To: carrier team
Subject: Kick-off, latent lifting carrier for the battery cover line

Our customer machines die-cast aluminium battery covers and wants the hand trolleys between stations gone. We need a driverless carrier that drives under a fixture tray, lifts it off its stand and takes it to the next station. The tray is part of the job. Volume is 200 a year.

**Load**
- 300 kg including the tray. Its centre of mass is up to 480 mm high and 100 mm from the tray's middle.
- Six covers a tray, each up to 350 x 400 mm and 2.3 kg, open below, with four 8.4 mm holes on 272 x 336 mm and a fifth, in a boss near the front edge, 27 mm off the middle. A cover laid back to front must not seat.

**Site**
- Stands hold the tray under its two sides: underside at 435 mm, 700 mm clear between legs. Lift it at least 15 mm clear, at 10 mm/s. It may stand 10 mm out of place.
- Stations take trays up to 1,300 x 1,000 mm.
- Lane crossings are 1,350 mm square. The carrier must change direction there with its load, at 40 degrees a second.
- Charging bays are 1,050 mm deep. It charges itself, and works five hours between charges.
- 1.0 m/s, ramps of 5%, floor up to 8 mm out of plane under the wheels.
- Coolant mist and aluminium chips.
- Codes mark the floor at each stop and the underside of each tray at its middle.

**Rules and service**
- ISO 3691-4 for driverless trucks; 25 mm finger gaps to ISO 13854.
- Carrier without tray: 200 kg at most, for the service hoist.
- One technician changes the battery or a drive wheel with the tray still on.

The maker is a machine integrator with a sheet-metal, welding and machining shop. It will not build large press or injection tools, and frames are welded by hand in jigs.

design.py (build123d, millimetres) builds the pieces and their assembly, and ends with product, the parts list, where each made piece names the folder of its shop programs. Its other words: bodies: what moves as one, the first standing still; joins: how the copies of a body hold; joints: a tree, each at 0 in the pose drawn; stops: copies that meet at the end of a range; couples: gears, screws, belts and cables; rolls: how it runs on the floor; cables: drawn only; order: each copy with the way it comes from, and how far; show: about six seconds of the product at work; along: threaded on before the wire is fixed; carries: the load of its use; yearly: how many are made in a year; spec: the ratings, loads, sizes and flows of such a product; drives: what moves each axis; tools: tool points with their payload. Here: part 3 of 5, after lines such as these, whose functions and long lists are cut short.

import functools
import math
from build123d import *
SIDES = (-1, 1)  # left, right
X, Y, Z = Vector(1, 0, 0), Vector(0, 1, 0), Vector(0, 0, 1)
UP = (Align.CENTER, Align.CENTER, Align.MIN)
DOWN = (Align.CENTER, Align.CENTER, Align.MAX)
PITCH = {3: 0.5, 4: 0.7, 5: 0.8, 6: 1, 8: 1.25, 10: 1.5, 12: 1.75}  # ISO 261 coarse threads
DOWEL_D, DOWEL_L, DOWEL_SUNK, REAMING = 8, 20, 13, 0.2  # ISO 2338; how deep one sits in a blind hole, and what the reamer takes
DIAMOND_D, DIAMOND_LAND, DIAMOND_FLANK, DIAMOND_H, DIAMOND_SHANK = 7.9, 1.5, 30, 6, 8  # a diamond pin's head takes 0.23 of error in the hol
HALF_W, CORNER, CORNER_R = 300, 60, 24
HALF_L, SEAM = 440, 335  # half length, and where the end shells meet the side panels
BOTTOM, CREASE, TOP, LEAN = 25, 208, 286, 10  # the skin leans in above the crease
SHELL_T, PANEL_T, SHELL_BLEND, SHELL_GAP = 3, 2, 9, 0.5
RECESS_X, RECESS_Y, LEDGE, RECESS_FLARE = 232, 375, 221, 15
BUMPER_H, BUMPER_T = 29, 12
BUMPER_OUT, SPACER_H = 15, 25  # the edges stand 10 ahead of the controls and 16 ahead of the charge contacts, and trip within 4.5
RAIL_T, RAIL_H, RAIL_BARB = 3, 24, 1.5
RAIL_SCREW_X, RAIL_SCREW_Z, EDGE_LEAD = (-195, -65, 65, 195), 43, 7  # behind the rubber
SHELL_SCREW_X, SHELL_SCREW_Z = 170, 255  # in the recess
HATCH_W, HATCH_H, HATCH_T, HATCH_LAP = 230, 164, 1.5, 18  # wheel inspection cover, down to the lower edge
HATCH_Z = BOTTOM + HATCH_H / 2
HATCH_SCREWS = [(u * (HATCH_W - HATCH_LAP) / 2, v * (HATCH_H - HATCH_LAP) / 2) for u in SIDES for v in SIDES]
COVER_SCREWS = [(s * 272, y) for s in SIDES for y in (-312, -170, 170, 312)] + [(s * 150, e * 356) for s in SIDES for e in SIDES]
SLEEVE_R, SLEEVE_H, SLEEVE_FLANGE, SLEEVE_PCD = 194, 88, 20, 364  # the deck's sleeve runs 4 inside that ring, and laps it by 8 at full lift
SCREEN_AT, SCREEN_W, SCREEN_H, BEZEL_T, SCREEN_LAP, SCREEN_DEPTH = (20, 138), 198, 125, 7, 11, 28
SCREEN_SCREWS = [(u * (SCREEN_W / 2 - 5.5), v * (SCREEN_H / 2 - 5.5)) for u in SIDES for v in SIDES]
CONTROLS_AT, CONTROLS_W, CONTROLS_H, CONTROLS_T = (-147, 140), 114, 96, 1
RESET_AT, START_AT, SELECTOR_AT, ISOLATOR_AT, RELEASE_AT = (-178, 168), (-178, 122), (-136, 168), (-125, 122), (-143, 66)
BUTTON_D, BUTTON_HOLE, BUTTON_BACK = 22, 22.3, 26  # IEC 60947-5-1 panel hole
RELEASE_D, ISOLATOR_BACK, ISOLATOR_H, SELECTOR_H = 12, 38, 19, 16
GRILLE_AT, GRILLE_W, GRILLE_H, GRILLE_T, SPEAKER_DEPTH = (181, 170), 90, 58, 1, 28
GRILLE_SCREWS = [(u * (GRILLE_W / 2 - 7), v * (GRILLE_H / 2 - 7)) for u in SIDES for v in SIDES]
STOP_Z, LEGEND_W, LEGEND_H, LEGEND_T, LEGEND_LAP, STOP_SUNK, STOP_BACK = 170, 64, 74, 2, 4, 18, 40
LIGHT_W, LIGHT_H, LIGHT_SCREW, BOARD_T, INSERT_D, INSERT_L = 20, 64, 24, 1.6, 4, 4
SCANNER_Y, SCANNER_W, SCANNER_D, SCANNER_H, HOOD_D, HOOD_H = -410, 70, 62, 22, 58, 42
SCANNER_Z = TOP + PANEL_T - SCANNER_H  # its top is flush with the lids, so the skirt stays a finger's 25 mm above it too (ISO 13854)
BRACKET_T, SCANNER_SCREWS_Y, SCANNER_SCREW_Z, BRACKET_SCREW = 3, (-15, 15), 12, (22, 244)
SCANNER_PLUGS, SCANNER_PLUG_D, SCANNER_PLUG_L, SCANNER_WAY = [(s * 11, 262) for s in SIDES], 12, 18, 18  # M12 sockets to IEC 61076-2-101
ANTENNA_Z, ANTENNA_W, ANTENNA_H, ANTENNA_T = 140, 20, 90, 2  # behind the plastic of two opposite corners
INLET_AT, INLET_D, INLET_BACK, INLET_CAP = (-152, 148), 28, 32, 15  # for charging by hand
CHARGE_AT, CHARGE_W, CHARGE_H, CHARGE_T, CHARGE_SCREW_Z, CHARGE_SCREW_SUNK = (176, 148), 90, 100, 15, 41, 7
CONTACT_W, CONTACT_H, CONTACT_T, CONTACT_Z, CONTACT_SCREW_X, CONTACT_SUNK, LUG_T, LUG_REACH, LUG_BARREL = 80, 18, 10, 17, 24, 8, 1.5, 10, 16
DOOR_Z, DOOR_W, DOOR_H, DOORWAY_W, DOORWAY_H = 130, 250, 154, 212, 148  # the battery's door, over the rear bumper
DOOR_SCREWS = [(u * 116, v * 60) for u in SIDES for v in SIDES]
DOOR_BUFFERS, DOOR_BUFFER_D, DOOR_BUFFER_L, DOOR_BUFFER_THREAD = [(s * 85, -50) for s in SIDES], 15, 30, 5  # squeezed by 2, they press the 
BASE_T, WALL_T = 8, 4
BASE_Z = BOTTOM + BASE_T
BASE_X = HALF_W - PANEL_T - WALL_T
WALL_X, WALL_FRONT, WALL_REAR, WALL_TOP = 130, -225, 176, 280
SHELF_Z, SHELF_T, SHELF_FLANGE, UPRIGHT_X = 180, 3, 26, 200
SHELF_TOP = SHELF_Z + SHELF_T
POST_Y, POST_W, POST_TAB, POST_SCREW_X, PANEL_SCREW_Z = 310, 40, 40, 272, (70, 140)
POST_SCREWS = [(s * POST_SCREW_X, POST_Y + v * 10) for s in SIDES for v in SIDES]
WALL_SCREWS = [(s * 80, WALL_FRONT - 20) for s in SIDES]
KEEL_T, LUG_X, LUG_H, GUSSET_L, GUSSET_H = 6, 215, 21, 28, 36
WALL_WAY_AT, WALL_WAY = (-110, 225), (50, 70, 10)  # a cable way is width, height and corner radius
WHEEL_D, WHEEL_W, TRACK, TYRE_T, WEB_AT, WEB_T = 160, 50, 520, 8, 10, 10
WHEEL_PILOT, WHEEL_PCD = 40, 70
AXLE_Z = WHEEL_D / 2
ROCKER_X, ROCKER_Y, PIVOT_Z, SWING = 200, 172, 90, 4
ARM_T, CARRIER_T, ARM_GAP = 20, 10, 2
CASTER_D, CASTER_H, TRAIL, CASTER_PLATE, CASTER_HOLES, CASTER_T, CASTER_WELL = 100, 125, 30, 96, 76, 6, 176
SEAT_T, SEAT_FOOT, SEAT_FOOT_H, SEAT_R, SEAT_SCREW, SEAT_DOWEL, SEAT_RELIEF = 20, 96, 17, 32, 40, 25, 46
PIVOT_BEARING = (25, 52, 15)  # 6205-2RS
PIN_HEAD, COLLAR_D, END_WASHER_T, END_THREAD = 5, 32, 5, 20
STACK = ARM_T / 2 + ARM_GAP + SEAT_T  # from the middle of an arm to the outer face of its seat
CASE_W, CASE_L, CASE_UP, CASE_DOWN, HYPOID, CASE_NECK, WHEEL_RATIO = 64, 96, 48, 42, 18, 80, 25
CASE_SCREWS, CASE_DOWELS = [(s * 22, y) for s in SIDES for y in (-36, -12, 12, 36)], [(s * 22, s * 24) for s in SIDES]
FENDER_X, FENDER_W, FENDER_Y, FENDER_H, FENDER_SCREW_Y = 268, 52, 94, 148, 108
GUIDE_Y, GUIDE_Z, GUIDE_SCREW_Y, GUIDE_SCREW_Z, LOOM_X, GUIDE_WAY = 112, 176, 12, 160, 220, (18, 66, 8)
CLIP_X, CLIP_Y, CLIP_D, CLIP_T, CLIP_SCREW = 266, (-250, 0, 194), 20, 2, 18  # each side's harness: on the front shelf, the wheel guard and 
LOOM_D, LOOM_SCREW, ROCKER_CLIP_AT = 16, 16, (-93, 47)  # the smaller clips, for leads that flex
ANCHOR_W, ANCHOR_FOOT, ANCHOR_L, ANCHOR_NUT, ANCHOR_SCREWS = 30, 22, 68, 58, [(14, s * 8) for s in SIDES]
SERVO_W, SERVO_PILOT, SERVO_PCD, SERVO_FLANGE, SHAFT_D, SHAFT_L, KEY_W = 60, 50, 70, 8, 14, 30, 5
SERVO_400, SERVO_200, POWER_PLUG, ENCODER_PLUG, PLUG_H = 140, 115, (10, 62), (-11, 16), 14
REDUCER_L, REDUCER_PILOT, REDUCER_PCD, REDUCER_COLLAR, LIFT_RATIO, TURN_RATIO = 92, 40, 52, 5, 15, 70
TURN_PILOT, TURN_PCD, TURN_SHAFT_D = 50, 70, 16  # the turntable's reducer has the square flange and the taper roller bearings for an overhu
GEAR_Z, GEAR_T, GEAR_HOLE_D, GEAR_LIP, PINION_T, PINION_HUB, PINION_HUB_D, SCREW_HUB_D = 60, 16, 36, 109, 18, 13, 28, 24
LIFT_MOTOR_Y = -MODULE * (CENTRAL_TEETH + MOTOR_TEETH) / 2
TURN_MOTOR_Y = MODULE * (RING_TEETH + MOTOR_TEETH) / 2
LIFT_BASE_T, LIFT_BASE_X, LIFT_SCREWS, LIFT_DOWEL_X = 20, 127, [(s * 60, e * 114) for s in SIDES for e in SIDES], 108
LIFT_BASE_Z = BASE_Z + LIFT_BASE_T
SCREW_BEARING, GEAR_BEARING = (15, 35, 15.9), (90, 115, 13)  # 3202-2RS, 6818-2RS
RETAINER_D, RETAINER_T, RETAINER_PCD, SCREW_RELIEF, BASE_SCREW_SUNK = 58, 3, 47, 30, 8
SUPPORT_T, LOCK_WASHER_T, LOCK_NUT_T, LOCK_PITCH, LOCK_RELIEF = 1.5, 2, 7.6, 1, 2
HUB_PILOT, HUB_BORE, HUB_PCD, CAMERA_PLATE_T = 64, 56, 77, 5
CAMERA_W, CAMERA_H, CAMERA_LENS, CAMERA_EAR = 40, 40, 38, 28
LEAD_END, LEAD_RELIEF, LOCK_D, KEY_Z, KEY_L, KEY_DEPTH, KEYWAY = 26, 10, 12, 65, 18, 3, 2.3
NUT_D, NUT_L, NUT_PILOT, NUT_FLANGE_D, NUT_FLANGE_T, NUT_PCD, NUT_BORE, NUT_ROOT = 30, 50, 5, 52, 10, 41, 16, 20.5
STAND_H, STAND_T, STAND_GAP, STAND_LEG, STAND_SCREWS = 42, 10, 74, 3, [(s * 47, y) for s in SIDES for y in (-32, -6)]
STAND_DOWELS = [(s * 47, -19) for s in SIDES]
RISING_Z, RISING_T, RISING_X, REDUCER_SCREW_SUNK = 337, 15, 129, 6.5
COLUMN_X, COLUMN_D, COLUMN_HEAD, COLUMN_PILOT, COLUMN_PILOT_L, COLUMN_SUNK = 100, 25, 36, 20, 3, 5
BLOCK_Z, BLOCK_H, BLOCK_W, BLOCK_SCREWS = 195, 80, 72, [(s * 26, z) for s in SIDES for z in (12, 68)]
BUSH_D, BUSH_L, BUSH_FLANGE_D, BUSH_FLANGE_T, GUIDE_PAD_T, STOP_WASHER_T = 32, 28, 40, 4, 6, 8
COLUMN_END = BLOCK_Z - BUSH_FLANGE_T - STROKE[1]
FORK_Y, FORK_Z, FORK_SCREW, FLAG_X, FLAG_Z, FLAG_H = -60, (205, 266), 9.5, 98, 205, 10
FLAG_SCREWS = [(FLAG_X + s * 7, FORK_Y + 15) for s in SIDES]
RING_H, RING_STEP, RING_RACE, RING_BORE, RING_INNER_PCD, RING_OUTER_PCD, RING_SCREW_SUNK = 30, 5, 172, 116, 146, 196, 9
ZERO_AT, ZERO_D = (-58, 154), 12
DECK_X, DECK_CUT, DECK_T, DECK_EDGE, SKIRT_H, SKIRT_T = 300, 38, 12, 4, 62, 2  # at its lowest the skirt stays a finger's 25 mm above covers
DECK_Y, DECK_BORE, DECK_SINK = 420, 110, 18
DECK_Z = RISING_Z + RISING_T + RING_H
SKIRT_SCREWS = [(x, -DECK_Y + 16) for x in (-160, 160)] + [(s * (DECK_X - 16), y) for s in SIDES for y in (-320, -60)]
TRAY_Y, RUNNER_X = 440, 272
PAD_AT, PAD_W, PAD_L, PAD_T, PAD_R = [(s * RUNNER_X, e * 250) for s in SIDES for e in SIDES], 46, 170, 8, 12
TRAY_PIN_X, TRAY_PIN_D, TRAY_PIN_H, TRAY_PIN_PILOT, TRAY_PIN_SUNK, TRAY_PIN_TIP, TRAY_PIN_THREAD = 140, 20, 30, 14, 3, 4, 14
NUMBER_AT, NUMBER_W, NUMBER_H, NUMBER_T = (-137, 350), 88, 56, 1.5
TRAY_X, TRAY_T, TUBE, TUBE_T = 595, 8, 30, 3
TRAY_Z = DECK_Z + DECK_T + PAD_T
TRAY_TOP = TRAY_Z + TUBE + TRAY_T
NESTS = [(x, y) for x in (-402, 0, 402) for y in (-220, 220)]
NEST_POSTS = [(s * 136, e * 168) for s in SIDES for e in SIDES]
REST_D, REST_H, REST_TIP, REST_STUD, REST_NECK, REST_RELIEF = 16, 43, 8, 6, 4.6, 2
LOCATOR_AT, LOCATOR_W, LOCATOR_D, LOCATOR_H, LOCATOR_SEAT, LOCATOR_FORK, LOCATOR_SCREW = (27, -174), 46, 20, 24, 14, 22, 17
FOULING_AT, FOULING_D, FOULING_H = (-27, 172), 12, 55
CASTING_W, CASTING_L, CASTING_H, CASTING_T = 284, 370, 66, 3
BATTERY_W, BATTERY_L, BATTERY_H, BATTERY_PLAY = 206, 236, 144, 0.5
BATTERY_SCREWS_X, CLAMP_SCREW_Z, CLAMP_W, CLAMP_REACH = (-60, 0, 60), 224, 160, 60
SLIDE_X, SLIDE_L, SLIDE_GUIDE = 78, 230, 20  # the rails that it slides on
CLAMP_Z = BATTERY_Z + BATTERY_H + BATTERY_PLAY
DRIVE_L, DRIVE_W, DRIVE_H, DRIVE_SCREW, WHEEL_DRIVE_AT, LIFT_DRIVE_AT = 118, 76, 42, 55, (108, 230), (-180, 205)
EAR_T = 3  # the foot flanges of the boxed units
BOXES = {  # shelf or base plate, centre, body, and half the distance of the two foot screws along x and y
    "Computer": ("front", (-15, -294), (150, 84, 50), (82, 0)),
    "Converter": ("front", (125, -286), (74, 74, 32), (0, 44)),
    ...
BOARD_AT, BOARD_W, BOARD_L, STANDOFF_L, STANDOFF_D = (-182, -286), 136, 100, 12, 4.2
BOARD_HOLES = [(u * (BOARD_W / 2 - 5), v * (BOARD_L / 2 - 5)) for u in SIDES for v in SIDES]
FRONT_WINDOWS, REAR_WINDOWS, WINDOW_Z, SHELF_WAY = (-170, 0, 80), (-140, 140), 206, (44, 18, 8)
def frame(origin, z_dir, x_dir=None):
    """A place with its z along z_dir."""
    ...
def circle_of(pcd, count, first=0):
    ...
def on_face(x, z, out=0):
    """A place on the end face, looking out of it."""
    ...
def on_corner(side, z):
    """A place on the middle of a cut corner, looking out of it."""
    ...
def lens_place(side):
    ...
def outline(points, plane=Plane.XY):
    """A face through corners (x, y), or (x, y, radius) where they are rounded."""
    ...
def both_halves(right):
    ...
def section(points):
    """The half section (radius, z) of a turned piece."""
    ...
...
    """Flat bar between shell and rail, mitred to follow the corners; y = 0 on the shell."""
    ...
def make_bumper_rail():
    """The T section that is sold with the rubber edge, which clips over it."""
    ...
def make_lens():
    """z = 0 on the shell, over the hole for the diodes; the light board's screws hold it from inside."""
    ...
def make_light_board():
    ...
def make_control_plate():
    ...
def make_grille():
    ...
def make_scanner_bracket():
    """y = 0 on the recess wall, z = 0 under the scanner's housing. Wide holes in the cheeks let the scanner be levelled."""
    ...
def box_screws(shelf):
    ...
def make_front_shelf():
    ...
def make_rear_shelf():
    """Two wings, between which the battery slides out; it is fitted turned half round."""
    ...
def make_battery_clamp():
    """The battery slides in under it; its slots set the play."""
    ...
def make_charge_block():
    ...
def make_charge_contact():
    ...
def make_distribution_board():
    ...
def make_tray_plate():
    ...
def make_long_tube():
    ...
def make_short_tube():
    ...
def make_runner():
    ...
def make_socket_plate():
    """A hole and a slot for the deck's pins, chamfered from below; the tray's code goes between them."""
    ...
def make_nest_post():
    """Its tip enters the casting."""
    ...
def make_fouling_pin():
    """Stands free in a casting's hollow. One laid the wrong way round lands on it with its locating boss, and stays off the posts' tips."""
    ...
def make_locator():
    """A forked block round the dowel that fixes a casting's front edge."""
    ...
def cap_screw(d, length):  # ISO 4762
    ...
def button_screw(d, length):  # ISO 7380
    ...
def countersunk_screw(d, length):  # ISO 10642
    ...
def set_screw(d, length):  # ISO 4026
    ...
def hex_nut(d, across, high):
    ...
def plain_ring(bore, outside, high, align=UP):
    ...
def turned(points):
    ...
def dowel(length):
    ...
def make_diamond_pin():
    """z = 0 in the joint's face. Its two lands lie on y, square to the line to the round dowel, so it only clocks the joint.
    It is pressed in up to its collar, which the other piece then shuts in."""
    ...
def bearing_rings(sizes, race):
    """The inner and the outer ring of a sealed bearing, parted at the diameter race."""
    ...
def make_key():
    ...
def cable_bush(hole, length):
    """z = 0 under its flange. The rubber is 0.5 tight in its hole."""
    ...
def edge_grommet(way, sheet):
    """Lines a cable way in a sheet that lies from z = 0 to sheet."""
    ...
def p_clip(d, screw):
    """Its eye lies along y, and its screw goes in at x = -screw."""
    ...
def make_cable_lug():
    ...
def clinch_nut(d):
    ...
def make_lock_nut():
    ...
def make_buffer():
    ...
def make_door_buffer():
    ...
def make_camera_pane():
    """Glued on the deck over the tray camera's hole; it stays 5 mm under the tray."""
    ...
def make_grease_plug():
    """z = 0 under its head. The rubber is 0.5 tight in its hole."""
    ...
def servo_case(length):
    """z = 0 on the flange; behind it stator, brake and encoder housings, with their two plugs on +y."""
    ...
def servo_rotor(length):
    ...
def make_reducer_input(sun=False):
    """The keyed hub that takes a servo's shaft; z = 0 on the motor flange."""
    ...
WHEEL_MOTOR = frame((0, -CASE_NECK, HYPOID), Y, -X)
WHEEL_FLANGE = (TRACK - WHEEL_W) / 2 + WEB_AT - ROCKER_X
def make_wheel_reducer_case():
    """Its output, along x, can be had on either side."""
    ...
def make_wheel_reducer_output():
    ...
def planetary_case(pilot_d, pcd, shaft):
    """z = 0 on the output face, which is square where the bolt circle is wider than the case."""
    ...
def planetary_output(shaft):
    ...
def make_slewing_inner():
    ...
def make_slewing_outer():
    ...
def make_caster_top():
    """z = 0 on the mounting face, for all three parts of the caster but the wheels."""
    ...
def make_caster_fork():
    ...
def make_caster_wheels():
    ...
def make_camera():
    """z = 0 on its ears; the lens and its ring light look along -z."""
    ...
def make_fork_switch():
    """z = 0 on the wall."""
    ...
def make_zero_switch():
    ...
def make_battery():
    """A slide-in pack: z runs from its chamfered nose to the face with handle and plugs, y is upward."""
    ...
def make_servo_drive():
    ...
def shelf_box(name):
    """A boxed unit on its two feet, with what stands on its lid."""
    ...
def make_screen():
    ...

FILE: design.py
def make_screen_glass():
    with BuildPart() as glass:
        with Locations((0, 0, BEZEL_T)):
            Box(SCREEN_W - 16, SCREEN_H - 16, 1, align=DOWN)
    return glass.part


def panel_button(d, back, cap):
    """A threaded barrel under a bezel; cap is the height of the push face above the panel."""
    r = d / 2
    return turned([(0, -back), (r - 2, -back), (r - 2, -15), (r, -15), (r, 0), (r + 3, 0), (r + 3, 2), (r + 1.5, 3.5), (r - 1.5, 3.5), (r - 1.5, cap, 1), (0, cap)])


def make_selector():
    with BuildPart() as selector:
        add(panel_button(BUTTON_D, BUTTON_BACK, 7))
        add(rounded_plate(8, 30, SELECTOR_H, 3))
    return selector.part


def make_isolator_handle():
    with BuildPart() as handle:
        add(rounded_plate(54, 54, 5, 4))
        revolve(section([(0, -15), (BUTTON_D / 2, -15), (BUTTON_D / 2, 0), (22, 0), (21, 10, 2), (0, 10)]))
        add(rounded_plate(11, 44, ISOLATOR_H, 4))
    return handle.part


def switch_block(across, back):
    """The contacts, which screw onto the barrel behind the panel; z = 0 on the panel's inner face."""
    with BuildPart() as block:
        Cylinder(15, 14, align=DOWN)
        with Locations((0, 0, -14)):
            add(rounded_plate(across, across, 14 - back, 3))
        Hole(BUTTON_D / 2, 13)
    return block.part


def make_stop_button():
    return turned([(0, -15), (BUTTON_D / 2, -15), (BUTTON_D / 2, 0), (15, 0), (15, 8), (11, 10), (11, 16), (21, 18), (21, 27, 5), (12, 30), (0, 30)])


def make_stop_legend():
    """The yellow cup that the button is sunk in; two barbs snap behind the shell."""
    w, h = LEGEND_W - 2 * LEGEND_LAP, LEGEND_H - 2 * LEGEND_LAP
    with BuildPart() as legend:
        add(rounded_plate(LEGEND_W, LEGEND_H, LEGEND_T, 4))
        add(rounded_plate(w, h, -STOP_SUNK - LEGEND_T, 4))
        extrude(outline(both_halves([(h / 2 + 1.1, -SHELL_T), (h / 2 - 0.5, -SHELL_T - 8)]), Plane.YZ), 8, both=True)
        with Locations((0, 0, LEGEND_T)):
            add(rounded_plate(w - 2 * LEGEND_T, h - 2 * LEGEND_T, -STOP_SUNK - LEGEND_T, 2), mode=Mode.SUBTRACT)
        Hole(BUTTON_HOLE / 2)
    return legend.part


def make_charge_socket():
    """With its cap on."""
    r = INLET_D / 2
    return turned([(0, -INLET_BACK), (r - 1, -INLET_BACK), (r - 1, -15), (r, -15), (r, 0), (r + 5, 0), (r + 5, 3), (r + 3, 3), (r + 3, INLET_CAP, 2), (0, INLET_CAP)])


def make_speaker():
    """z = 0 on the shell's inner face."""
    with BuildPart() as speaker:
        add(rounded_plate(GRILLE_W - 4, GRILLE_H - 4, -SPEAKER_DEPTH, 4))
        revolve(section([(0, 0), (21, 0), (7, -9), (0, -6)]), mode=Mode.SUBTRACT)
        holes(GRILLE_SCREWS, 4, depth=9)
    return speaker.part


def scanner_sockets():
    """Two M12 sockets on a block in the blind sector behind the hood; they reach through bracket, shell and shelf."""
    low = SCANNER_PLUGS[0][1] - SCANNER_Z - 10
    with BuildPart() as block:
        with Locations((0, SCANNER_D / 2, 0)):
            Box(44, 10, -low, align=(Align.CENTER, Align.MAX, Align.MAX))
        with Locations(*[frame((x, SCANNER_D / 2, z - SCANNER_Z), Y) for x, z in SCANNER_PLUGS]):
            Cylinder(SCANNER_PLUG_D / 2, SCANNER_PLUG_L, align=UP)
    return block.part


def make_scanner_housing():
    """The scanner hangs head down; z = 0 where the hood begins."""
    with BuildPart() as housing:
        add(rounded_plate(SCANNER_W, SCANNER_D, SCANNER_H, 5))
        fillet(housing.edges().group_by(Axis.Z)[-1], 2)
        add(make_scanner_hood(), mode=Mode.SUBTRACT)
        add(scanner_sockets())
        for side in SIDES:
            holes([(y, SCANNER_SCREW_Z) for y in SCANNER_SCREWS_Y], 3, Plane.YZ.offset(side * SCANNER_W / 2), 8)
    return housing.part


def make_scanner_hood():
    with BuildPart() as hood:
        revolve(section([(0, 0), (HOOD_D / 2 + 1, 0), (HOOD_D / 2 - 1, -HOOD_H, 4), (0, -HOOD_H)]))
        with Locations((0, -SCANNER_D / 2, 0)):
            Box(42, 14, SCANNER_H - 4, align=(Align.CENTER, Align.MIN, Align.MIN))  # the status window
        add(scanner_sockets(), mode=Mode.SUBTRACT)
    return hood.part


def make_bumper_edge():
    """A hollow sensing edge. Its lips hook behind the rail and pull off by hand; a groove clears the rail's screws."""
    out, groove, rim = RAIL_T + BUMPER_T, RAIL_SCREW_Z - BOTTOM, (BUMPER_H - RAIL_H) / 2
    lip = [(RAIL_T, rim), (RAIL_T / 2, rim), (RAIL_T / 2, rim + RAIL_BARB - 0.1), (0.2, rim + RAIL_BARB - 0.1), (0.2, 0), (out, 0, 8)]
    back = [(RAIL_T, groove + 4.5), (RAIL_T + 3, groove + 4.5), (RAIL_T + 3, groove - 4.5), (RAIL_T, groove - 4.5)]
    with BuildPart() as edge:
        add(round_the_end([*lip, *[(p[0], BUMPER_H - p[1], *p[2:]) for p in lip[::-1]], *back]))
        add(round_the_end([(RAIL_T + 5, 6), (out - 2.5, 6, 3), (out - 2.5, BUMPER_H - 6, 3), (RAIL_T + 5, BUMPER_H - 6)]), mode=Mode.SUBTRACT)
    return edge.part


def make_casting():
    """The load: a die-cast battery cover, open underneath."""
    w, d, h, wall = CASTING_W / 2, CASTING_L / 2, CASTING_H, CASTING_T
    front, top = Plane.XZ.offset(d), Plane.XY.offset(h)
    with BuildPart() as casting:
        add(rounded_plate(CASTING_W, CASTING_L, h, 16))
        fillet(casting.edges().group_by(Axis.Z)[-1], 5)
        add(rounded_plate(CASTING_W + 10, CASTING_L + 8, 7, 18))
        add(rounded_plate(CASTING_W - 2 * wall, CASTING_L - 2 * wall, h - wall, 13), mode=Mode.SUBTRACT)
        with Locations(*[(s * (w + 15), y, z) for s in SIDES for y in (-150, 115) for z in (14, h - 11)]):
            add(rounded_plate(36, 34, 11, 3))  # fixing ears
        with Locations(*NEST_POSTS, LOCATOR_AT):
            Cylinder(11, 14, align=UP)
        holes([*NEST_POSTS, LOCATOR_AT], REST_TIP + 0.4, depth=11)
        with BuildSketch(top):  # rim of the cooling channel, ribs and pads
            with Locations((-35, -40)):
                RectangleRounded(150, 220, 30)
                RectangleRounded(138, 208, 24, mode=Mode.SUBTRACT)
                with GridLocations(34, 0, 3, 1):
                    Rectangle(5, 170)
            with Locations((32, 125)):
                RectangleRounded(64, 90, 6)
                RectangleRounded(52, 78, 3, mode=Mode.SUBTRACT)
            with Locations((85, -60), (85, 30), (-60, 125)):
                Circle(22)
                Circle(15, mode=Mode.SUBTRACT)
        extrude(amount=7)
        for x, y, r, high in ((-82, 165, 11, 56), (120, 165, 7, 56), (116, -160, 9, 42), (-112, -150, 12, 22)):
            with Locations((x, y, h - 1)):
                Cylinder(r, high, align=UP)
        with BuildSketch(front):  # connector flanges and ribs of the front wall
            with Locations((100, 40)):
                SlotOverall(60, 38)
            with Locations((-22, 21)):
                RectangleRounded(44, 24, 5)
            with Locations(*[(x, h / 2 - 2) for x in (-86, -68, 8, 52)]):
                Rectangle(5, h - 8)
            with Locations((-58, 50), (30, 50)):
                Circle(7)
        extrude(amount=4)
        with Locations(front.location * Pos(-114, 42)):
            Cylinder(12, 18, align=UP)  # coolant spigot
        with BuildSketch(front):
            with Locations((100, 40)):
                SlotOverall(48, 27)
            with Locations((-22, 21)):
                RectangleRounded(32, 13, 3)
            with Locations((-114, 42)):
                Circle(7)
        extrude(amount=20, both=True, mode=Mode.SUBTRACT)
    return casting.part


# Places of the copies; left before right, front before rear but for the casters

HALF_TURN, FLIP = Rot(0, 0, 180), Rot(180, 0, 0)
ENDS = (Location(), HALF_TURN)
FLANKS = (HALF_TURN, Location())
UNITS = [Pos(s * ROCKER_X, 0, AXLE_Z) for s in SIDES]
OUTPUTS = [unit * frame((0, 0, 0), X * s) for unit, s in zip(UNITS, SIDES)]
WHEELS = [output * Pos(0, 0, WHEEL_FLANGE - WEB_AT) for output in OUTPUTS]
WHEEL_MOTORS = [unit * WHEEL_MOTOR for unit in UNITS]
CASTERS = [Pos(x, y, CASTER_H) for x, y in CASTER_AT]

PIN_ENDS = [pivot * Rot(0, 180, 0) * Pos(0, 0, STACK) for pivot in PIVOTS]
COLUMN_ENDS = [Pos(s * COLUMN_X, 0, COLUMN_END) * FLIP for s in SIDES]
LIFT_REDUCER = frame((0, LIFT_MOTOR_Y, LIFT_BASE_Z + STAND_H), -Z, Y)
TURN_REDUCER = frame((0, TURN_MOTOR_Y, RISING_Z), Z, Y)
LIFT_MOTOR, TURN_MOTOR = (reducer * Pos(0, 0, -REDUCER_L) for reducer in (LIFT_REDUCER, TURN_REDUCER))
LIFT_OUTPUT = LIFT_REDUCER * Rot(0, 0, 90)  # a gap of its pinion faces a tooth of the central gear
PINIONS = [output * Pos(0, 0, REDUCER_COLLAR) for output in (LIFT_OUTPUT, TURN_REDUCER)]
RETAINERS = [Pos(x, y, LIFT_BASE_Z) * Rot(0, 0, 45 + 90 * k) for k, (x, y) in enumerate(SCREW_AT)]
BLOCKS = [flank * Pos(COLUMN_X, 0, BLOCK_Z) for flank in FLANKS]
CAMERA_Z = GEAR_Z + GEAR_BEARING[2] + CAMERA_PLATE_T
CAMERAS = [Pos(0, 0, CAMERA_Z), Pos(0, 0, RISING_Z) * FLIP]
RING_Z = RISING_Z + RISING_T
# Lift base, rising plate and deck each carry a round dowel and, opposite it, a diamond pin
DOWELS = [Pos(-LIFT_DOWEL_X, 0, BOTTOM + 1), Pos(0, RING_INNER_PCD / 2, RING_Z - DOWEL_L / 2), Pos(0, RING_OUTER_PCD / 2, DECK_Z - DOWEL_L / 2)]
DIAMOND_PINS = [frame((LIFT_DOWEL_X, 0, BASE_Z), -Z, X), frame((0, -RING_INNER_PCD / 2, RING_Z), Z, Y), frame((0, -RING_OUTER_PCD / 2, DECK_Z), -Z, Y)]
FORKS = [frame((WALL_X, FORK_Y, z), -X) for z in FORK_Z]
WHEEL_DRIVES = [frame((s * (WALL_X + WALL_T), *WHEEL_DRIVE_AT), X * s, -Y) for s in SIDES]
TURN_DRIVE, LIFT_DRIVE = (frame((s * WALL_X, *LIFT_DRIVE_AT), X * -s, Z) for s in SIDES)
DRIVES = [*WHEEL_DRIVES, TURN_DRIVE, LIFT_DRIVE]
LENSES = [end * lens_place(s) for end in ENDS for s in SIDES]
STOPS = [end * on_corner(1, STOP_Z) for end in ENDS]
HATCHES = [flank * frame((HALF_W, 0, HATCH_Z), X) for flank in FLANKS]
CHARGER = HALF_TURN * on_face(*CHARGE_AT, -SHELL_T)
INLET, DOOR = HALF_TURN * on_face(*INLET_AT), HALF_TURN * on_face(0, DOOR_Z)
BATTERY = frame((0, WALL_REAR, DOOR_Z), Y, -X)
BUTTONS = [on_face(*at, CONTROLS_T) for at in (RESET_AT, START_AT, SELECTOR_AT)]
BOARD = Pos(*BOARD_AT, SHELF_Z + STANDOFF_L)
SCANNERS = [end * Pos(0, SCANNER_Y, SCANNER_Z) for end in ENDS]
LOCATORS = [Pos(x + LOCATOR_AT[0], y + LOCATOR_AT[1], TRAY_TOP) for x, y in NESTS]
CONTACTS = [CHARGER * Pos(0, s * CONTACT_Z, CHARGE_T - CONTACT_SUNK) for s in SIDES]
LUGS = [contact * HALF_TURN * FLIP for contact in CONTACTS]
GUIDES = [Pos(0, GUIDE_Y, GUIDE_Z) * flank * Pos(WALL_X + WALL_T, 0) for flank in FLANKS]
CLIPS = [Pos(0, y) * flank * Pos(CLIP_X, 0, SHELF_TOP) * HALF_TURN for y in CLIP_Y for flank in FLANKS]  # their feet point outward
ANCHOR_NUTS = [anchor * frame((PANEL_T, 0, ANCHOR_NUT), X) for anchor in ANCHORS]
LOOM_CLIPS = [frame((s * (ROCKER_X + ARM_T / 2), ROCKER_Y + ROCKER_CLIP_AT[0], PIVOT_Z + ROCKER_CLIP_AT[1] + LOOM_SCREW), X * s, Z) for s in SIDES]
LOOM_CLIPS += [anchor * frame((0, 0, ANCHOR_NUT), -X, way) * Pos(LOOM_SCREW, 0) for anchor, way in zip(ANCHORS, (Z, -Y))]
ANTENNAS = [end * on_corner(-1, ANTENNA_Z) * Pos(0, 0, -SHELL_T - ANTENNA_T) for end in ENDS]
GUSSETS = [Pos(0, WALL_REAR - WALL_T - KEEL_T) * flank * frame((WALL_X + WALL_T, 0, BASE_Z), -Y) for flank in FLANKS]
UPRIGHT = frame((0, SHELL_T + SHELF_T - RECESS_Y, 0), Y, -X)  # the inner face of the front shelf's upright
NUT_T = 5  # of the panel fittings' ring nuts


def level(points, z):
    return [Pos(x, y, z) for x, y in points]


def each(places, points, z=0):
    """A pattern of points at height z, in each of the places."""
    return [place * Pos(x, y, z) for place in places for x, y in points]


def moved(places, by):
    return [place * by for place in places]


def at(places, piece):
    return [piece.moved(place) for place in places]


def pair(u, v=0):
    return [(s * u, s * v) for s in SIDES]


def box_at(name):
    on, centre, *_ = BOXES[name]
    return [Pos(*centre, BASE_Z if on == "base" else SHELF_TOP)]


if __name__ == "__main__":
    pivot_inner, pivot_outer = bearing_rings(PIVOT_BEARING, 33.6)
    screw_inner, screw_outer = bearing_rings(SCREW_BEARING, 25)
    gear_inner, gear_outer = bearing_rings(GEAR_BEARING, 101)
    screw_bearings = level(SCREW_AT, LIFT_BASE_Z - SCREW_BEARING[2])
    planetary_input, small_stator, small_rotor = make_reducer_input(sun=True), servo_case(SERVO_200), servo_rotor(SERVO_200)
    assembly = Compound(children=[
        Pos(0, 0, BOTTOM) * make_base_plate(),  # Base plate-1
        *at([frame((x, 0, 0), X) for x in (-WALL_X - WALL_T, WALL_X)], make_side_wall()),  # Side wall
        *at([frame((s * WALL_X, 0, BLOCK_Z + BLOCK_H / 2), X * -s, Y * -s) for s in SIDES], make_guide_pad()),  # Guide pad
        Pos(0, WALL_FRONT) * make_front_wall(),  # Front wall-1
        frame((0, WALL_REAR, 0), -Y) * make_rear_wall(),  # Rear wall-1
        frame((-KEEL_T / 2, WALL_FRONT, BASE_Z), X) * make_keel(),  # Keel-1
        *at(GUSSETS, make_gusset()),  # Gusset
        *at([Pos(0, WALL_REAR + BATTERY_L - SLIDE_L / 2, BASE_Z) * flank for flank in FLANKS], make_battery_rail()),  # Battery rail
        *at([frame((x, WALL_REAR - WALL_T, CLAMP_SCREW_Z), -Y) for x in BATTERY_SCREWS_X], clinch_nut(5)),  # Clamp nut
        *at([frame((x, *WALL_WAY_AT), X) for x in (-WALL_X - WALL_T, WALL_X)], edge_grommet(WALL_WAY, WALL_T)),  # Wall grommet
        *at(each(FLANKS, [(BASE_X, e * POST_Y) for e in SIDES]), make_post()),  # Post
        on_face(0, BASE_Z, -SHELL_T - WALL_T) * make_front_lug(),  # Front lug-1
        HALF_TURN * on_face(0, BASE_Z, -SHELL_T - WALL_T) * make_rear_lug(),  # Rear lug-1
        *at(moved(ENDS, on_face(0, RAIL_SCREW_Z, -SHELL_T - WALL_T) * FLIP), cable_bush(EDGE_LEAD, WALL_T)),  # Edge lead bush
        *at(level(BUFFER_AT, BASE_Z), make_buffer()),  # Buffer
        *at([frame(pivot.position, X) for pivot in PIVOTS[:2]], make_rocker_arm()),  # Rocker arm
        PIVOTS[2] * make_cross_beam(),  # Cross beam-1
        *at(moved(UNITS, Pos(0, 0, CASE_UP)), make_drive_plate()),  # Drive plate
        *at(CASTERS, make_caster_plate()),  # Caster plate
        *at(SEATS, make_bearing_seat()),  # Bearing seat
        *at(moved(SEATS, Pos(0, 0, SEAT_T - PIVOT_BEARING[2])), pivot_outer),  # Pivot bearing outer
        *at(moved(SEATS, Pos(0, 0, SEAT_T - PIVOT_BEARING[2])), pivot_inner),  # Pivot bearing inner
        *at(moved(SEATS, Pos(0, 0, -ARM_GAP)), make_pivot_spacer()),  # Pivot spacer
        *at(moved(PIVOTS, Pos(0, 0, STACK)), make_pivot_pin()),  # Pivot pin
        *at(PIN_ENDS, make_end_washer()),  # End washer
        *at(moved(PIN_ENDS, Pos(0, 0, END_WASHER_T)), cap_screw(8, 20)),  # End screw
        *at(level(SEAT_SCREWS, BASE_Z + SEAT_FOOT_H), cap_screw(8, 25)),  # Seat screw
        *at(level(SEAT_DOWELS[::2], BASE_Z + DOWEL_SUNK - DOWEL_L), dowel(DOWEL_L)),  # Seat dowel
        *at([frame((x, y, BASE_Z), -Z, Y) for x, y in SEAT_DOWELS[1::2]], make_diamond_pin()),  # Seat diamond pin
        *at(each(UNITS, CASE_DOWELS[:1], CASE_UP - DOWEL_L / 2), dowel(DOWEL_L)),  # Case dowel
        *at(moved(UNITS, frame((*CASE_DOWELS[1], CASE_UP), -Z, Vector(CASE_DOWELS[1]))), make_diamond_pin()),  # Case diamond pin
        *at(UNITS, make_wheel_reducer_case()),  # Wheel reducer case
        *at(WHEEL_MOTORS, make_reducer_input()),  # Wheel reducer input
        *at(OUTPUTS, make_wheel_reducer_output()),  # Wheel reducer output
        *at(each(UNITS, CASE_SCREWS, CASE_UP + CARRIER_T), cap_screw(8, 20)),  # Case screw
        *at(WHEEL_MOTORS, servo_case(SERVO_400)),  # Servo stator
        *at(WHEEL_MOTORS, servo_rotor(SERVO_400)),  # Servo rotor
        *at(moved(each([*WHEEL_MOTORS, LIFT_MOTOR, TURN_MOTOR], circle_of(SERVO_PCD, 4, 45), -SERVO_FLANGE), FLIP), cap_screw(5, 16)),  # Servo screw
        *at(WHEELS, make_wheel_hub()),  # Wheel hub
        *at(WHEELS, make_tyre()),  # Tyre
        *at(each(WHEELS, circle_of(WHEEL_PCD, 6), WEB_AT + WEB_T), cap_screw(8, 20)),  # Wheel screw
        *at(CASTERS, make_caster_top()),  # Caster top
        *at(CASTERS, make_caster_fork()),  # Caster fork
        *at([frame((x, y + TRAIL, CASTER_D / 2), X) for x, y in CASTER_AT], make_caster_wheels()),  # Caster wheels
        *at(moved(each(CASTERS, CASTER_SCREWS, -CASTER_T), FLIP), cap_screw(8, 16)),  # Caster screw
        *at(moved(FLANKS, Pos(FENDER_X, 0, BASE_Z)), make_wheel_guard()),  # Wheel guard
        *at(CLIPS, p_clip(CLIP_D, CLIP_SCREW)),  # Harness clip
        *at(each(CLIPS, [(-CLIP_SCREW, 0)], CLIP_T), cap_screw(4, 8)),  # Clip screw
        *at([clip * Pos(-CLIP_SCREW, 0, -sheet) * FLIP for clip, sheet in zip(CLIPS, (t for t in (SHELF_T, PANEL_T, SHELF_T) for _ in SIDES))], clinch_nut(4)),  # Clip nut
        *at(LOOM_CLIPS, p_clip(LOOM_D, LOOM_SCREW)),  # Loom clip
        *at(each(LOOM_CLIPS, [(-LOOM_SCREW, 0)], CLIP_T), cap_screw(4, 8)),  # Loom screw
        *at(ANCHORS, make_loom_anchor()),  # Loom anchor
        *at(ANCHOR_NUTS, clinch_nut(4)),  # Anchor nut
        *at(each(ANCHORS, ANCHOR_SCREWS, PANEL_T), cap_screw(4, 8)),  # Anchor screw
        *at(level(FENDER_SCREWS, BASE_Z + PANEL_T), cap_screw(5, 10)),  # Guard screw
        *at(GUIDES, make_cable_guide()),  # Cable guide
        *at(moved(GUIDES, Pos(LOOM_X - WALL_X - WALL_T, 0, -PANEL_T)), edge_grommet(GUIDE_WAY, PANEL_T)),  # Guide grommet
        *at([frame((s * (WALL_X + WALL_T + PANEL_T), GUIDE_Y + e * GUIDE_SCREW_Y, GUIDE_SCREW_Z), X * s) for s in SIDES for e in SIDES], cap_screw(4, 6)),  # Guide screw
        Pos(0, 0, BASE_Z) * make_lift_base(),  # Lift base-1
        *at(level(LIFT_SCREWS, LIFT_BASE_Z - BASE_SCREW_SUNK), cap_screw(8, 20)),  # Base screw
        *at(DOWELS, dowel(DOWEL_L)),  # Dowel
        *at(DIAMOND_PINS, make_diamond_pin()),  # Diamond pin
        *at(screw_bearings, screw_outer),  # Screw bearing outer
        *at(screw_bearings, screw_inner),  # Screw bearing inner
        *at(RETAINERS, make_bearing_retainer()),  # Bearing retainer
        *at(each(RETAINERS, circle_of(RETAINER_PCD, 3), RETAINER_T), button_screw(4, 8)),  # Retainer screw
        *at(level(SCREW_AT, 0), make_lift_screw()),  # Lift screw
        *at(moved(level(SCREW_AT, KEY_Z), Pos(SCREW_BEARING[0] / 2 - KEY_DEPTH, 0)), make_key()),  # Key
        *at(level(SCREW_AT, LIFT_BASE_Z + SUPPORT_T), make_screw_pinion()),  # Screw pinion
        *at(level(SCREW_AT, LIFT_BASE_Z), plain_ring(15.05, 21, SUPPORT_T)),  # Support washer
        *at(moved(screw_bearings, Pos(0, 0, -LOCK_WASHER_T)), plain_ring(13, 20, LOCK_WASHER_T)),  # Lock washer
        *at(moved(screw_bearings, Pos(0, 0, -LOCK_WASHER_T - LOCK_NUT_T)), make_lock_nut()),  # Lock nut
        *at(level(SCREW_AT, RISING_Z), make_lift_nut()),  # Lift nut
        *at(each(level(SCREW_AT, RING_Z), circle_of(NUT_PCD, 4)), cap_screw(5, 25)),  # Nut screw
        Pos(0, 0, LIFT_BASE_Z) * make_gear_hub(),  # Gear hub-1
        Pos(0, 0, GEAR_Z) * gear_inner,  # Gear bearing inner-1
        Pos(0, 0, GEAR_Z) * gear_outer,  # Gear bearing outer-1
        Pos(0, 0, GEAR_Z) * make_central_gear(),  # Central gear-1
        Pos(0, 0, CAMERA_Z - CAMERA_PLATE_T) * make_camera_plate(),  # Camera plate-1
        *at(level(circle_of(HUB_PCD, 4, 45), CAMERA_Z), cap_screw(5, 35)),  # Hub screw
        *at(CAMERAS, make_camera()),  # Camera
        *at(each(CAMERAS, pair(CAMERA_EAR), 4), cap_screw(4, 8)),  # Camera screw
        Pos(0, LIFT_MOTOR_Y, LIFT_BASE_Z) * make_motor_stand(),  # Motor stand-1
        *at(each([Pos(0, LIFT_MOTOR_Y, LIFT_BASE_Z)], STAND_SCREWS, STAND_H), cap_screw(6, 50)),  # Stand screw
        *at(each([Pos(0, LIFT_MOTOR_Y, LIFT_BASE_Z)], STAND_DOWELS[:1], -DOWEL_SUNK), dowel(DOWEL_L)),  # Stand dowel
        *at(each([Pos(0, LIFT_MOTOR_Y, LIFT_BASE_Z)], STAND_DOWELS[1:]), make_diamond_pin()),  # Stand diamond pin
        LIFT_REDUCER * planetary_case(REDUCER_PILOT, REDUCER_PCD, SHAFT_D),  # Lift reducer case-1
        LIFT_MOTOR * planetary_input,  # Lift reducer input-1
        LIFT_OUTPUT * planetary_output(SHAFT_D),  # Lift reducer output-1
        LIFT_MOTOR * small_stator,  # Lift servo stator-1
        LIFT_MOTOR * small_rotor,  # Lift servo rotor-1
        TURN_REDUCER * planetary_case(TURN_PILOT, TURN_PCD, TURN_SHAFT_D),  # Turn reducer case-1
        TURN_MOTOR * planetary_input,  # Turn reducer input-1
        TURN_REDUCER * planetary_output(TURN_SHAFT_D),  # Turn reducer output-1
        TURN_MOTOR * small_stator,  # Turn servo stator-1
        TURN_MOTOR * small_rotor,  # Turn servo rotor-1
        *at(each([LIFT_REDUCER], circle_of(REDUCER_PCD, 4, 45), STAND_T) + each([TURN_REDUCER], circle_of(TURN_PCD, 4, 45), RISING_T - REDUCER_SCREW_SUNK), cap_screw(6, 20)),  # Reducer screw
        PINIONS[0] * make_motor_pinion(),  # Motor pinion-1
        PINIONS[1] * make_turn_pinion(),  # Turn pinion-1
        *at([pinion * frame((0, shaft / 2 + 6, PINION_HUB / 2), Y) for pinion, shaft in zip(PINIONS, (SHAFT_D, TURN_SHAFT_D))], set_screw(5, 6)),  # Set screw
        Pos(0, 0, RISING_Z) * make_rising_plate(),  # Rising plate-1
        *at(level(pair(COLUMN_X), RISING_Z), make_guide_column()),  # Guide column
        *at(level(pair(COLUMN_X), RING_Z - COLUMN_SUNK), cap_screw(8, 20)),  # Column screw
        *at(COLUMN_ENDS, make_stop_washer()),  # Stop washer
        *at(moved(COLUMN_ENDS, Pos(0, 0, STOP_WASHER_T)), cap_screw(8, 25)),  # Stop screw
        *at(BLOCKS, make_guide_block()),  # Guide block
        *at([block * end for block in BLOCKS for end in (FLIP, Pos(0, 0, BLOCK_H))], make_guide_bush()),  # Guide bush
        *at([frame((s * (WALL_X + WALL_T), y, BLOCK_Z + z), X * s) for s in SIDES for y, z in BLOCK_SCREWS], cap_screw(8, 25)),  # Block screw
        Pos(FLAG_X, FORK_Y, RISING_Z) * make_lift_flag(),  # Lift flag-1
        *at(moved(level(FLAG_SCREWS, RISING_Z - PANEL_T), FLIP), cap_screw(4, 12)),  # Flag screw
        *at(FORKS, make_fork_switch()),  # Fork switch
        *at(each(FORKS, pair(FORK_SCREW), 7), cap_screw(3, 12)),  # Fork screw
        Pos(0, 0, RING_Z) * make_slewing_inner(),  # Slewing ring inner-1
        Pos(0, 0, RING_Z) * make_slewing_outer(),  # Slewing ring outer-1
        *at(level(circle_of(RING_INNER_PCD, 8, 22.5), DECK_Z - RING_STEP - RING_SCREW_SUNK), cap_screw(8, 30)),  # Ring screw
        Pos(*ZERO_AT, RISING_Z) * make_zero_switch(),  # Zero switch-1
        *at([Pos(*ZERO_AT, z) for z in (RISING_Z - 4, RING_Z)], hex_nut(ZERO_D, 17, 4)),  # Zero switch nut
        Pos(0, 0, DECK_Z) * make_deck_plate(),  # Deck plate-1
        *at(level(circle_of(RING_OUTER_PCD, 8, 22.5), DECK_Z + DECK_T), countersunk_screw(8, 25)),  # Deck screw
        Pos(*ZERO_AT, DECK_Z) * FLIP * cap_screw(8, 10),  # Zero target screw-1
        *at(moved(ENDS, Pos(0, 0, DECK_Z)), make_deck_skirt()),  # Deck skirt
        *at(moved(each(ENDS, SKIRT_SCREWS, DECK_Z - SKIRT_T), FLIP), cap_screw(5, 12)),  # Skirt screw
        Pos(0, 0, DECK_Z - PANEL_T) * make_sleeve_flange(),  # Sleeve flange-1
        Pos(0, 0, DECK_Z - PANEL_T - SLEEVE_H) * make_guard_sleeve(),  # Guard sleeve-1
        *at(moved(level(circle_of(SLEEVE_PCD, 6), DECK_Z - PANEL_T), FLIP), cap_screw(5, 12)),  # Sleeve screw
        *at(level(PAD_AT, DECK_Z + DECK_T), make_deck_pad()),  # Deck pad
        Pos(0, 0, DECK_Z + DECK_T) * make_camera_pane(),  # Camera pane-1
        *at(level(SCREW_AT, DECK_Z + DECK_T), make_grease_plug()),  # Grease plug
        *at(level(pair(TRAY_PIN_X), DECK_Z + DECK_T), make_tray_pin()),  # Tray pin
        *at(moved(level(pair(TRAY_PIN_X), DECK_Z), FLIP), countersunk_screw(8, 20)),  # Pin screw
        frame((NUMBER_AT[0], -DECK_Y, NUMBER_AT[1]), -Y) * make_number_plate(),  # Number plate-1
        *at(DRIVES, make_servo_drive()),  # Servo drive
        *at(each(DRIVES, pair(DRIVE_SCREW), EAR_T), cap_screw(4, 8)),  # Drive screw
        BATTERY * make_battery(),  # Battery-1
        Pos(0, WALL_REAR, CLAMP_Z) * make_battery_clamp(),  # Battery clamp-1
        *at([frame((x, WALL_REAR + SHELF_T, CLAMP_SCREW_Z), Y) for x in BATTERY_SCREWS_X], cap_screw(5, 10)),  # Battery screw
        DOOR * make_battery_door(),  # Battery door-1
        *at(each([DOOR], DOOR_BUFFERS), make_door_buffer()),  # Door buffer
        *at(each([DOOR], DOOR_BUFFERS, PANEL_T), button_screw(4, 6)),  # Buffer screw
        *at(each([DOOR], DOOR_SCREWS, PANEL_T), button_screw(4, 10)),  # Door screw
        Location() * make_front_shelf(),  # Front shelf-1
        *at([end * UPRIGHT * Pos(-x, WINDOW_Z, -SHELF_T) for end, windows in zip(ENDS, (FRONT_WINDOWS, REAR_WINDOWS)) for x in windows], edge_grommet(SHELF_WAY, SHELF_T)),  # Shelf grommet
        *at(each(moved(ENDS, UPRIGHT), [(s * BRACKET_SCREW[0], BRACKET_SCREW[1]) for s in SIDES]), clinch_nut(4)),  # Bracket nut
        *at(each(moved(ENDS, UPRIGHT), [(s * SHELL_SCREW_X, SHELL_SCREW_Z) for s in SIDES]), clinch_nut(4)),  # Shell nut
        *at(moved(each(ENDS, [(x, y) for x, y in COVER_SCREWS if y < -SEAM], TOP - SHELF_T), FLIP), clinch_nut(4)),  # Flange nut
        *at(moved(level(box_screws("front") + box_screws("rear"), SHELF_Z), FLIP), clinch_nut(4)),  # Box nut
        HALF_TURN * make_rear_shelf(),  # Rear shelf-1
        *at(level([(x, -y) for x, y in POST_SCREWS] + WALL_SCREWS + POST_SCREWS, SHELF_TOP), cap_screw(4, 8)),  # Shelf screw
        *at(box_at("Computer"), shelf_box("Computer")),  # Computer
        *at(box_at("Converter"), shelf_box("Converter")),  # Converter
        *at(box_at("Safety relay"), shelf_box("Safety relay")),  # Safety relay
        *at(box_at("Fuse holder"), shelf_box("Fuse holder")),  # Fuse holder
        *at(box_at("Control fuse"), shelf_box("Control fuse")),  # Control fuse
        *at(box_at("Wi-Fi client"), shelf_box("Wi-Fi client")),  # Wi-Fi client
        *at(box_at("Inertial unit"), shelf_box("Inertial unit")),  # Inertial unit
        *at(box_at("Bus block"), shelf_box("Bus block")),  # Bus block
        *at(box_at("Precharge resistor"), shelf_box("Precharge resistor")),  # Precharge resistor
        *at(box_at("Brake chopper"), shelf_box("Brake chopper")),  # Brake chopper
        *at(box_at("First contactor") + box_at("Second contactor") + box_at("Charge contactor"), shelf_box("First contactor")),  # Contactor
        *at(level(box_screws("front") + box_screws("rear"), SHELF_TOP + EAR_T) + level(box_screws("base"), BASE_Z + EAR_T), cap_screw(4, 8)),  # Box screw
        *at(each([BOARD], BOARD_HOLES, -STANDOFF_L), plain_ring(3, STANDOFF_D, STANDOFF_L)),  # Standoff
        BOARD * make_distribution_board(),  # Distribution board-1
        *at(each([BOARD], BOARD_HOLES, BOARD_T), cap_screw(3, 8)),  # Board screw
        Location() * make_front_shell(),  # Front shell-1
        HALF_TURN * make_rear_shell(),  # Rear shell-1
        *at([end * frame((s * SHELL_SCREW_X, -RECESS_Y, SHELL_SCREW_Z), -Y) for end in ENDS for s in SIDES], button_screw(4, 8)),  # Shell screw
        *at(ANTENNAS, rounded_plate(ANTENNA_W, ANTENNA_H, ANTENNA_T, 3)),  # Antenna

        *at(moved(ENDS, Pos(0, -HALF_L, BOTTOM + BUMPER_H / 2)), make_bumper_spacer()),  # Bumper spacer
        *at(ENDS, make_bumper_rail()),  # Bumper rail
        *at([end * on_face(x, RAIL_SCREW_Z, BUMPER_OUT + RAIL_T) for end in ENDS for x in RAIL_SCREW_X], button_screw(4, 25)),  # Rail screw
        *at(ENDS, make_bumper_edge()),  # Bumper edge
        *at(LENSES, make_lens()),  # Lens
        *at(moved(each(LENSES, pair(0, LIGHT_SCREW)), FLIP), plain_ring(3, INSERT_D, INSERT_L, DOWN)),  # Lens insert
        *at(moved(LENSES, Pos(0, 0, -SHELL_T - BOARD_T)), make_light_board()),  # Light board
        *at(moved(each(LENSES, pair(0, LIGHT_SCREW), -SHELL_T - BOARD_T), FLIP), cap_screw(3, 8)),  # Light screw
        on_face(*SCREEN_AT) * make_screen(),  # Screen-1
        on_face(*SCREEN_AT) * make_screen_glass(),  # Screen glass-1
        *at(moved(each([on_face(*SCREEN_AT)], SCREEN_SCREWS, -SHELL_T), FLIP), cap_screw(3, 8)),  # Screen screw
        on_face(*CONTROLS_AT) * make_control_plate(),  # Control plate-1
        BUTTONS[0] * panel_button(BUTTON_D, BUTTON_BACK, 5),  # Reset button-1
        BUTTONS[1] * panel_button(BUTTON_D, BUTTON_BACK, 5),  # Start button-1
        BUTTONS[2] * make_selector(),  # Selector-1
        *at(moved(BUTTONS, Pos(0, 0, -CONTROLS_T - SHELL_T - NUT_T)), hex_nut(BUTTON_D, 27, NUT_T)),  # Button nut
        on_face(*ISOLATOR_AT, CONTROLS_T) * make_isolator_handle(),  # Isolator handle-1
        on_face(*ISOLATOR_AT, -SHELL_T) * switch_block(44, ISOLATOR_BACK),  # Isolator-1
        on_face(*RELEASE_AT) * panel_button(RELEASE_D, BUTTON_BACK, 6),  # Release button-1
        on_face(*RELEASE_AT, -SHELL_T - NUT_T) * hex_nut(RELEASE_D, 15, NUT_T),  # Release nut-1
        on_face(*GRILLE_AT) * make_grille(),  # Grille-1
        on_face(*GRILLE_AT, -SHELL_T) * make_speaker(),  # Speaker-1
        *at(each([on_face(*GRILLE_AT)], GRILLE_SCREWS, GRILLE_T), button_screw(4, 10)),  # Speaker screw
        *at(STOPS, make_stop_legend()),  # Stop legend
        *at(moved(STOPS, Pos(0, 0, -STOP_SUNK)), make_stop_button()),  # Stop button
        *at(moved(STOPS, Pos(0, 0, -STOP_SUNK - LEGEND_T)), switch_block(30, STOP_BACK)),  # Stop contacts
        *at(moved(ENDS, Pos(0, -RECESS_Y, SCANNER_Z)), make_scanner_bracket()),  # Scanner bracket
        *at([end * frame((s * BRACKET_SCREW[0], -RECESS_Y - BRACKET_T, BRACKET_SCREW[1]), -Y) for end in ENDS for s in SIDES], button_screw(4, 12)),  # Bracket screw
        *at(SCANNERS, make_scanner_housing()),  # Scanner
        *at(SCANNERS, make_scanner_hood()),  # Scanner hood
        *at([scanner * frame((s * (SCANNER_W / 2 + BRACKET_T), y, SCANNER_SCREW_Z), X * s) for scanner in SCANNERS for s in SIDES for y in SCANNER_SCREWS_Y], button_screw(3, 8)),  # Scanner screw
        INLET * make_charge_socket(),  # Charge socket-1
        INLET * Pos(0, 0, -SHELL_T - NUT_T) * hex_nut(INLET_D, 34, NUT_T),  # Socket nut-1
        CHARGER * make_charge_block(),  # Charge block-1
        *at(CONTACTS, make_charge_contact()),  # Charge contact
        *at(LUGS, make_cable_lug()),  # Cable lug
        *at(moved(CONTACTS, FLIP * Pos(0, 0, LUG_T)), cap_screw(5, 10)),  # Terminal screw
        *at(moved(each(each([CHARGER], pair(0, CONTACT_Z)), pair(CONTACT_SCREW_X)), FLIP), cap_screw(5, 16)),  # Contact screw
        *at(each([CHARGER], pair(0, CHARGE_SCREW_Z), CHARGE_T - CHARGE_SCREW_SUNK), cap_screw(4, 12)),  # Charge screw
        *at(moved(FLANKS, Pos(HALF_W, 0)), make_side_panel()),  # Side panel
        *at([frame((s * HALF_W, e * POST_Y, z), X * s) for s in SIDES for e in SIDES for z in PANEL_SCREW_Z], button_screw(4, 6)),  # Panel screw
        *at(moved(level([(x, y) for x, y in COVER_SCREWS if abs(y) < SEAM], TOP - PANEL_T), FLIP), clinch_nut(4)),  # Panel nut
        *at(moved(each(HATCHES, HATCH_SCREWS, -PANEL_T), FLIP), clinch_nut(4)),  # Hatch nut
        *at(HATCHES, make_inspection_cover()),  # Inspection cover
        *at(each(HATCHES, HATCH_SCREWS, HATCH_T), button_screw(4, 6)),  # Hatch screw
        Pos(0, 0, TOP) * make_upper_cover(),  # Upper cover-1
        Pos(0, 0, TOP + PANEL_T) * make_guard_ring(),  # Guard ring-1
        *at(moved(ENDS, Pos(0, 0, TOP)), make_service_lid()),  # Service lid
        *at(level(COVER_SCREWS, TOP + PANEL_T), button_screw(4, 8)),  # Cover screw
        Pos(0, 0, TRAY_Z + TUBE) * make_tray_plate(),  # Tray plate-1
        *at(moved(ENDS, Pos(0, TUBE / 2 - TRAY_Y, TRAY_Z + TUBE / 2)), make_long_tube()),  # Long tube
        *at(moved(FLANKS, Pos(TRAY_X - TUBE / 2, 0, TRAY_Z + TUBE / 2) * Rot(0, 0, 90)), make_short_tube()),  # Short tube
        *at(moved(level(pair(RUNNER_X), TRAY_Z + TUBE / 2), Rot(0, 0, 90)), make_runner()),  # Runner
        Pos(0, 0, TRAY_Z) * make_socket_plate(),  # Socket plate-1
        *at(each(level(NESTS, TRAY_TOP), NEST_POSTS), make_nest_post()),  # Nest post
        *at(each(level(NESTS, TRAY_TOP), [FOULING_AT]), make_fouling_pin()),  # Fouling pin
        *at(LOCATORS, make_locator()),  # Locator
        *at(LOCATORS, dowel(50)),  # Locator pin
        *at(moved(each(LOCATORS, pair(LOCATOR_SCREW), -TRAY_T), FLIP), cap_screw(5, 25)),  # Locator screw
        *at(level(NESTS, TRAY_TOP + REST_H), make_casting()),  # Casting
    ])


def made(name, material, finish, **more):
    return {name: {"folder": name.lower().replace(" ", "_"), "material": material, "finish": finish, **more}}


def bought(name, sold_as, finish, grams, **more):
    return {name: {"bought": sold_as, "finish": finish, "grams": grams, **more}}


def standard(sold_as, *names):
    return {name: {"bought": sold_as} for name in names}


def threads(d, points, start, end, male=False, pitch=None, place=Location()):
    ends = lambda x, y, z: [round(v, 3) for v in (place * Pos(x, y, z)).position]
    return [{"male": male, "d": d, "pitch": pitch or PITCH[d], "from": ends(x, y, start), "to": ends(x, y, end)} for x, y in points]


def barrel(d):
    return threads(d, [(0, 0)], 0, -15, True, 1)


def ring_nut(d, start, end):
    return threads(d, [(0, 0)], start, end, pitch=1)


def some(name, count, share=0):
    """The names of count copies: the first, second or a later share of that many."""
    return [f"{name}-{count * share + k + 1}" for k in range(count)]


def one(*names, share=0):
    return [f"{name}-{share + 1}" for name in names]


def joined(how, firsts, seconds):
    """Joins copies in pairs, or all the firsts to a single second."""
    return [[a, b, how] for a, b in zip(firsts, seconds * len(firsts) if len(seconds) == 1 else seconds)]


def put(copies, way=None, travel=60, **more):
    return {"put": copies, **({"from": [round(v, 4) for v in way], "travel": travel} if way else {}), **more}


def out_of(place):
    return Plane(place).z_dir


def hinge(name, on, moves, place, axis, **more):
    return {"name": name, "type": "hinge", "on": on, "moves": moves, "at": list(place), "axis": list(axis), **more}


STEEL, SHEET, ALUMINIUM, BENT_ALUMINIUM, TURNING_STEEL = "mild steel S235", "steel DC01", "aluminium 6061-T6", "aluminium 5052-H32", "free-cutting steel 11SMnPb30"
STRONG_STEEL = "structural steel S355"
GREY, WHITE, BLACK, TRAY_BLACK, ZINC = "#4a4e54 paint", "#e9e8e4 paint", "#1b1b1d paint", "#2c2c2e paint", "zinc steel"
SERVO_THREADS = lambda place: threads(5, circle_of(SERVO_PCD, 4, 45), 0, 11, place=place)
PLANETARY_THREADS = lambda pcd: threads(6, circle_of(pcd, 4, 45), 0, -14) + SERVO_THREADS(Pos(0, 0, -REDUCER_L))
STUD_THREAD = threads(REST_STUD, [(0, 0)], -REST_RELIEF, -TRAY_T, True)
SERVO = "servo motor 48 V 400 W 3000 rpm 1.27 N m with 24 V brake and encoder"
SMALL_SERVO = "servo motor 48 V 200 W 3000 rpm 0.64 N m with 24 V brake and encoder"
HYPOID_UNIT, LIFT_UNIT = f"right-angle hypoid reducer {WHEEL_RATIO}:1 with flange output", f"planetary reducer size 60, {LIFT_RATIO}:1"
TURN_UNIT = f"planetary reducer size 60, {TURN_RATIO}:1, taper roller output bearings for 3200 N radial, 40 N m, 80 N m at a stop"
CASTER, SLEWING_RING = "twin-wheel swivel caster 100 mm, 200 kg", "sealed slewing ring bearing with outer teeth, module 2 x 114"
SCREEN, SCANNER_UNIT = "7-inch touchscreen 24 V 6 W", "safety laser scanner 24 V 4 W with switched fields"
ISOLATOR, STOP = "rotary isolator switch 63 A 60 V DC", "emergency stop button 22 mm, two NC contacts"
RELEASE, ZERO = "push button 12 mm 24 V, brake release", "inductive proximity switch M12 24 V, 4 mm range"
DIAMOND = f"hardened diamond locating pin with collar, shank {DOWEL_D} p6 x {DIAMOND_SHANK}, head {DIAMOND_D} x {DIAMOND_H}"

PIECES = {
    **made("Base plate", STRONG_STEEL, GREY), **made("Side wall", STEEL, GREY), **made("Front wall", STEEL, GREY), **made("Rear wall", STEEL, GREY),
    **made("Keel", STEEL, GREY), **made("Gusset", STEEL, GREY), **made("Battery rail", STEEL, GREY), **made("Post", STEEL, GREY), **made("Front lug", STEEL, GREY), **made("Rear lug", STEEL, GREY), **made("Guide pad", STEEL, GREY),
    **made("Rocker arm", STEEL, GREY), **made("Cross beam", STEEL, GREY), **made("Drive plate", STEEL, GREY), **made("Caster plate", STEEL, GREY),
    **made("Bearing seat", STEEL, "blackened steel"), **made("Pivot pin", "alloy steel 42CrMo4", "blackened steel"),
    **made("Pivot spacer", TURNING_STEEL, "blackened steel"), **made("End washer", STEEL, ZINC),
    **made("Wheel hub", "steel C45", ZINC), **made("Tyre", "TPU", "#8a3b1e rubber"), **made("Wheel guard", SHEET, ZINC), **made("Cable guide", SHEET, ZINC), **made("Loom anchor", SHEET, ZINC),
    **made("Lift base", STEEL, "blackened steel"), **made("Bearing retainer", STRONG_STEEL, ZINC), **made("Lift screw", "steel C45", "steel"),
    **made("Screw pinion", "alloy steel 42CrMo4", "steel"), **made("Motor pinion", "alloy steel 42CrMo4", "steel"), **made("Turn pinion", "alloy steel 42CrMo4", "steel"), **made("Central gear", "steel C45", "steel"),
    **made("Lift nut", "phosphor bronze", "bronze"), **made("Gear hub", ALUMINIUM, "aluminium"), **made("Camera plate", STEEL, ZINC),
    **made("Motor stand", ALUMINIUM, "aluminium"), **made("Rising plate", STRONG_STEEL, "blackened steel"), **made("Guide column", "steel C45", "steel"),
    **made("Guide block", ALUMINIUM, "aluminium"), **made("Guide bush", "phosphor bronze", "bronze"), **made("Lift flag", SHEET, ZINC),
    **made("Stop washer", STRONG_STEEL, ZINC), **made("Guard sleeve", BENT_ALUMINIUM, BLACK), **made("Sleeve flange", BENT_ALUMINIUM, BLACK),
    **made("Deck plate", ALUMINIUM, BLACK), **made("Deck skirt", BENT_ALUMINIUM, BLACK), **made("Deck pad", "rubber NBR", "black rubber"),
    **made("Tray pin", "stainless steel 303", "stainless steel"), **made("Number plate", BENT_ALUMINIUM, "white paint"),
    **made("Battery clamp", SHEET, ZINC), **made("Front shelf", SHEET, ZINC), **made("Rear shelf", SHEET, ZINC),
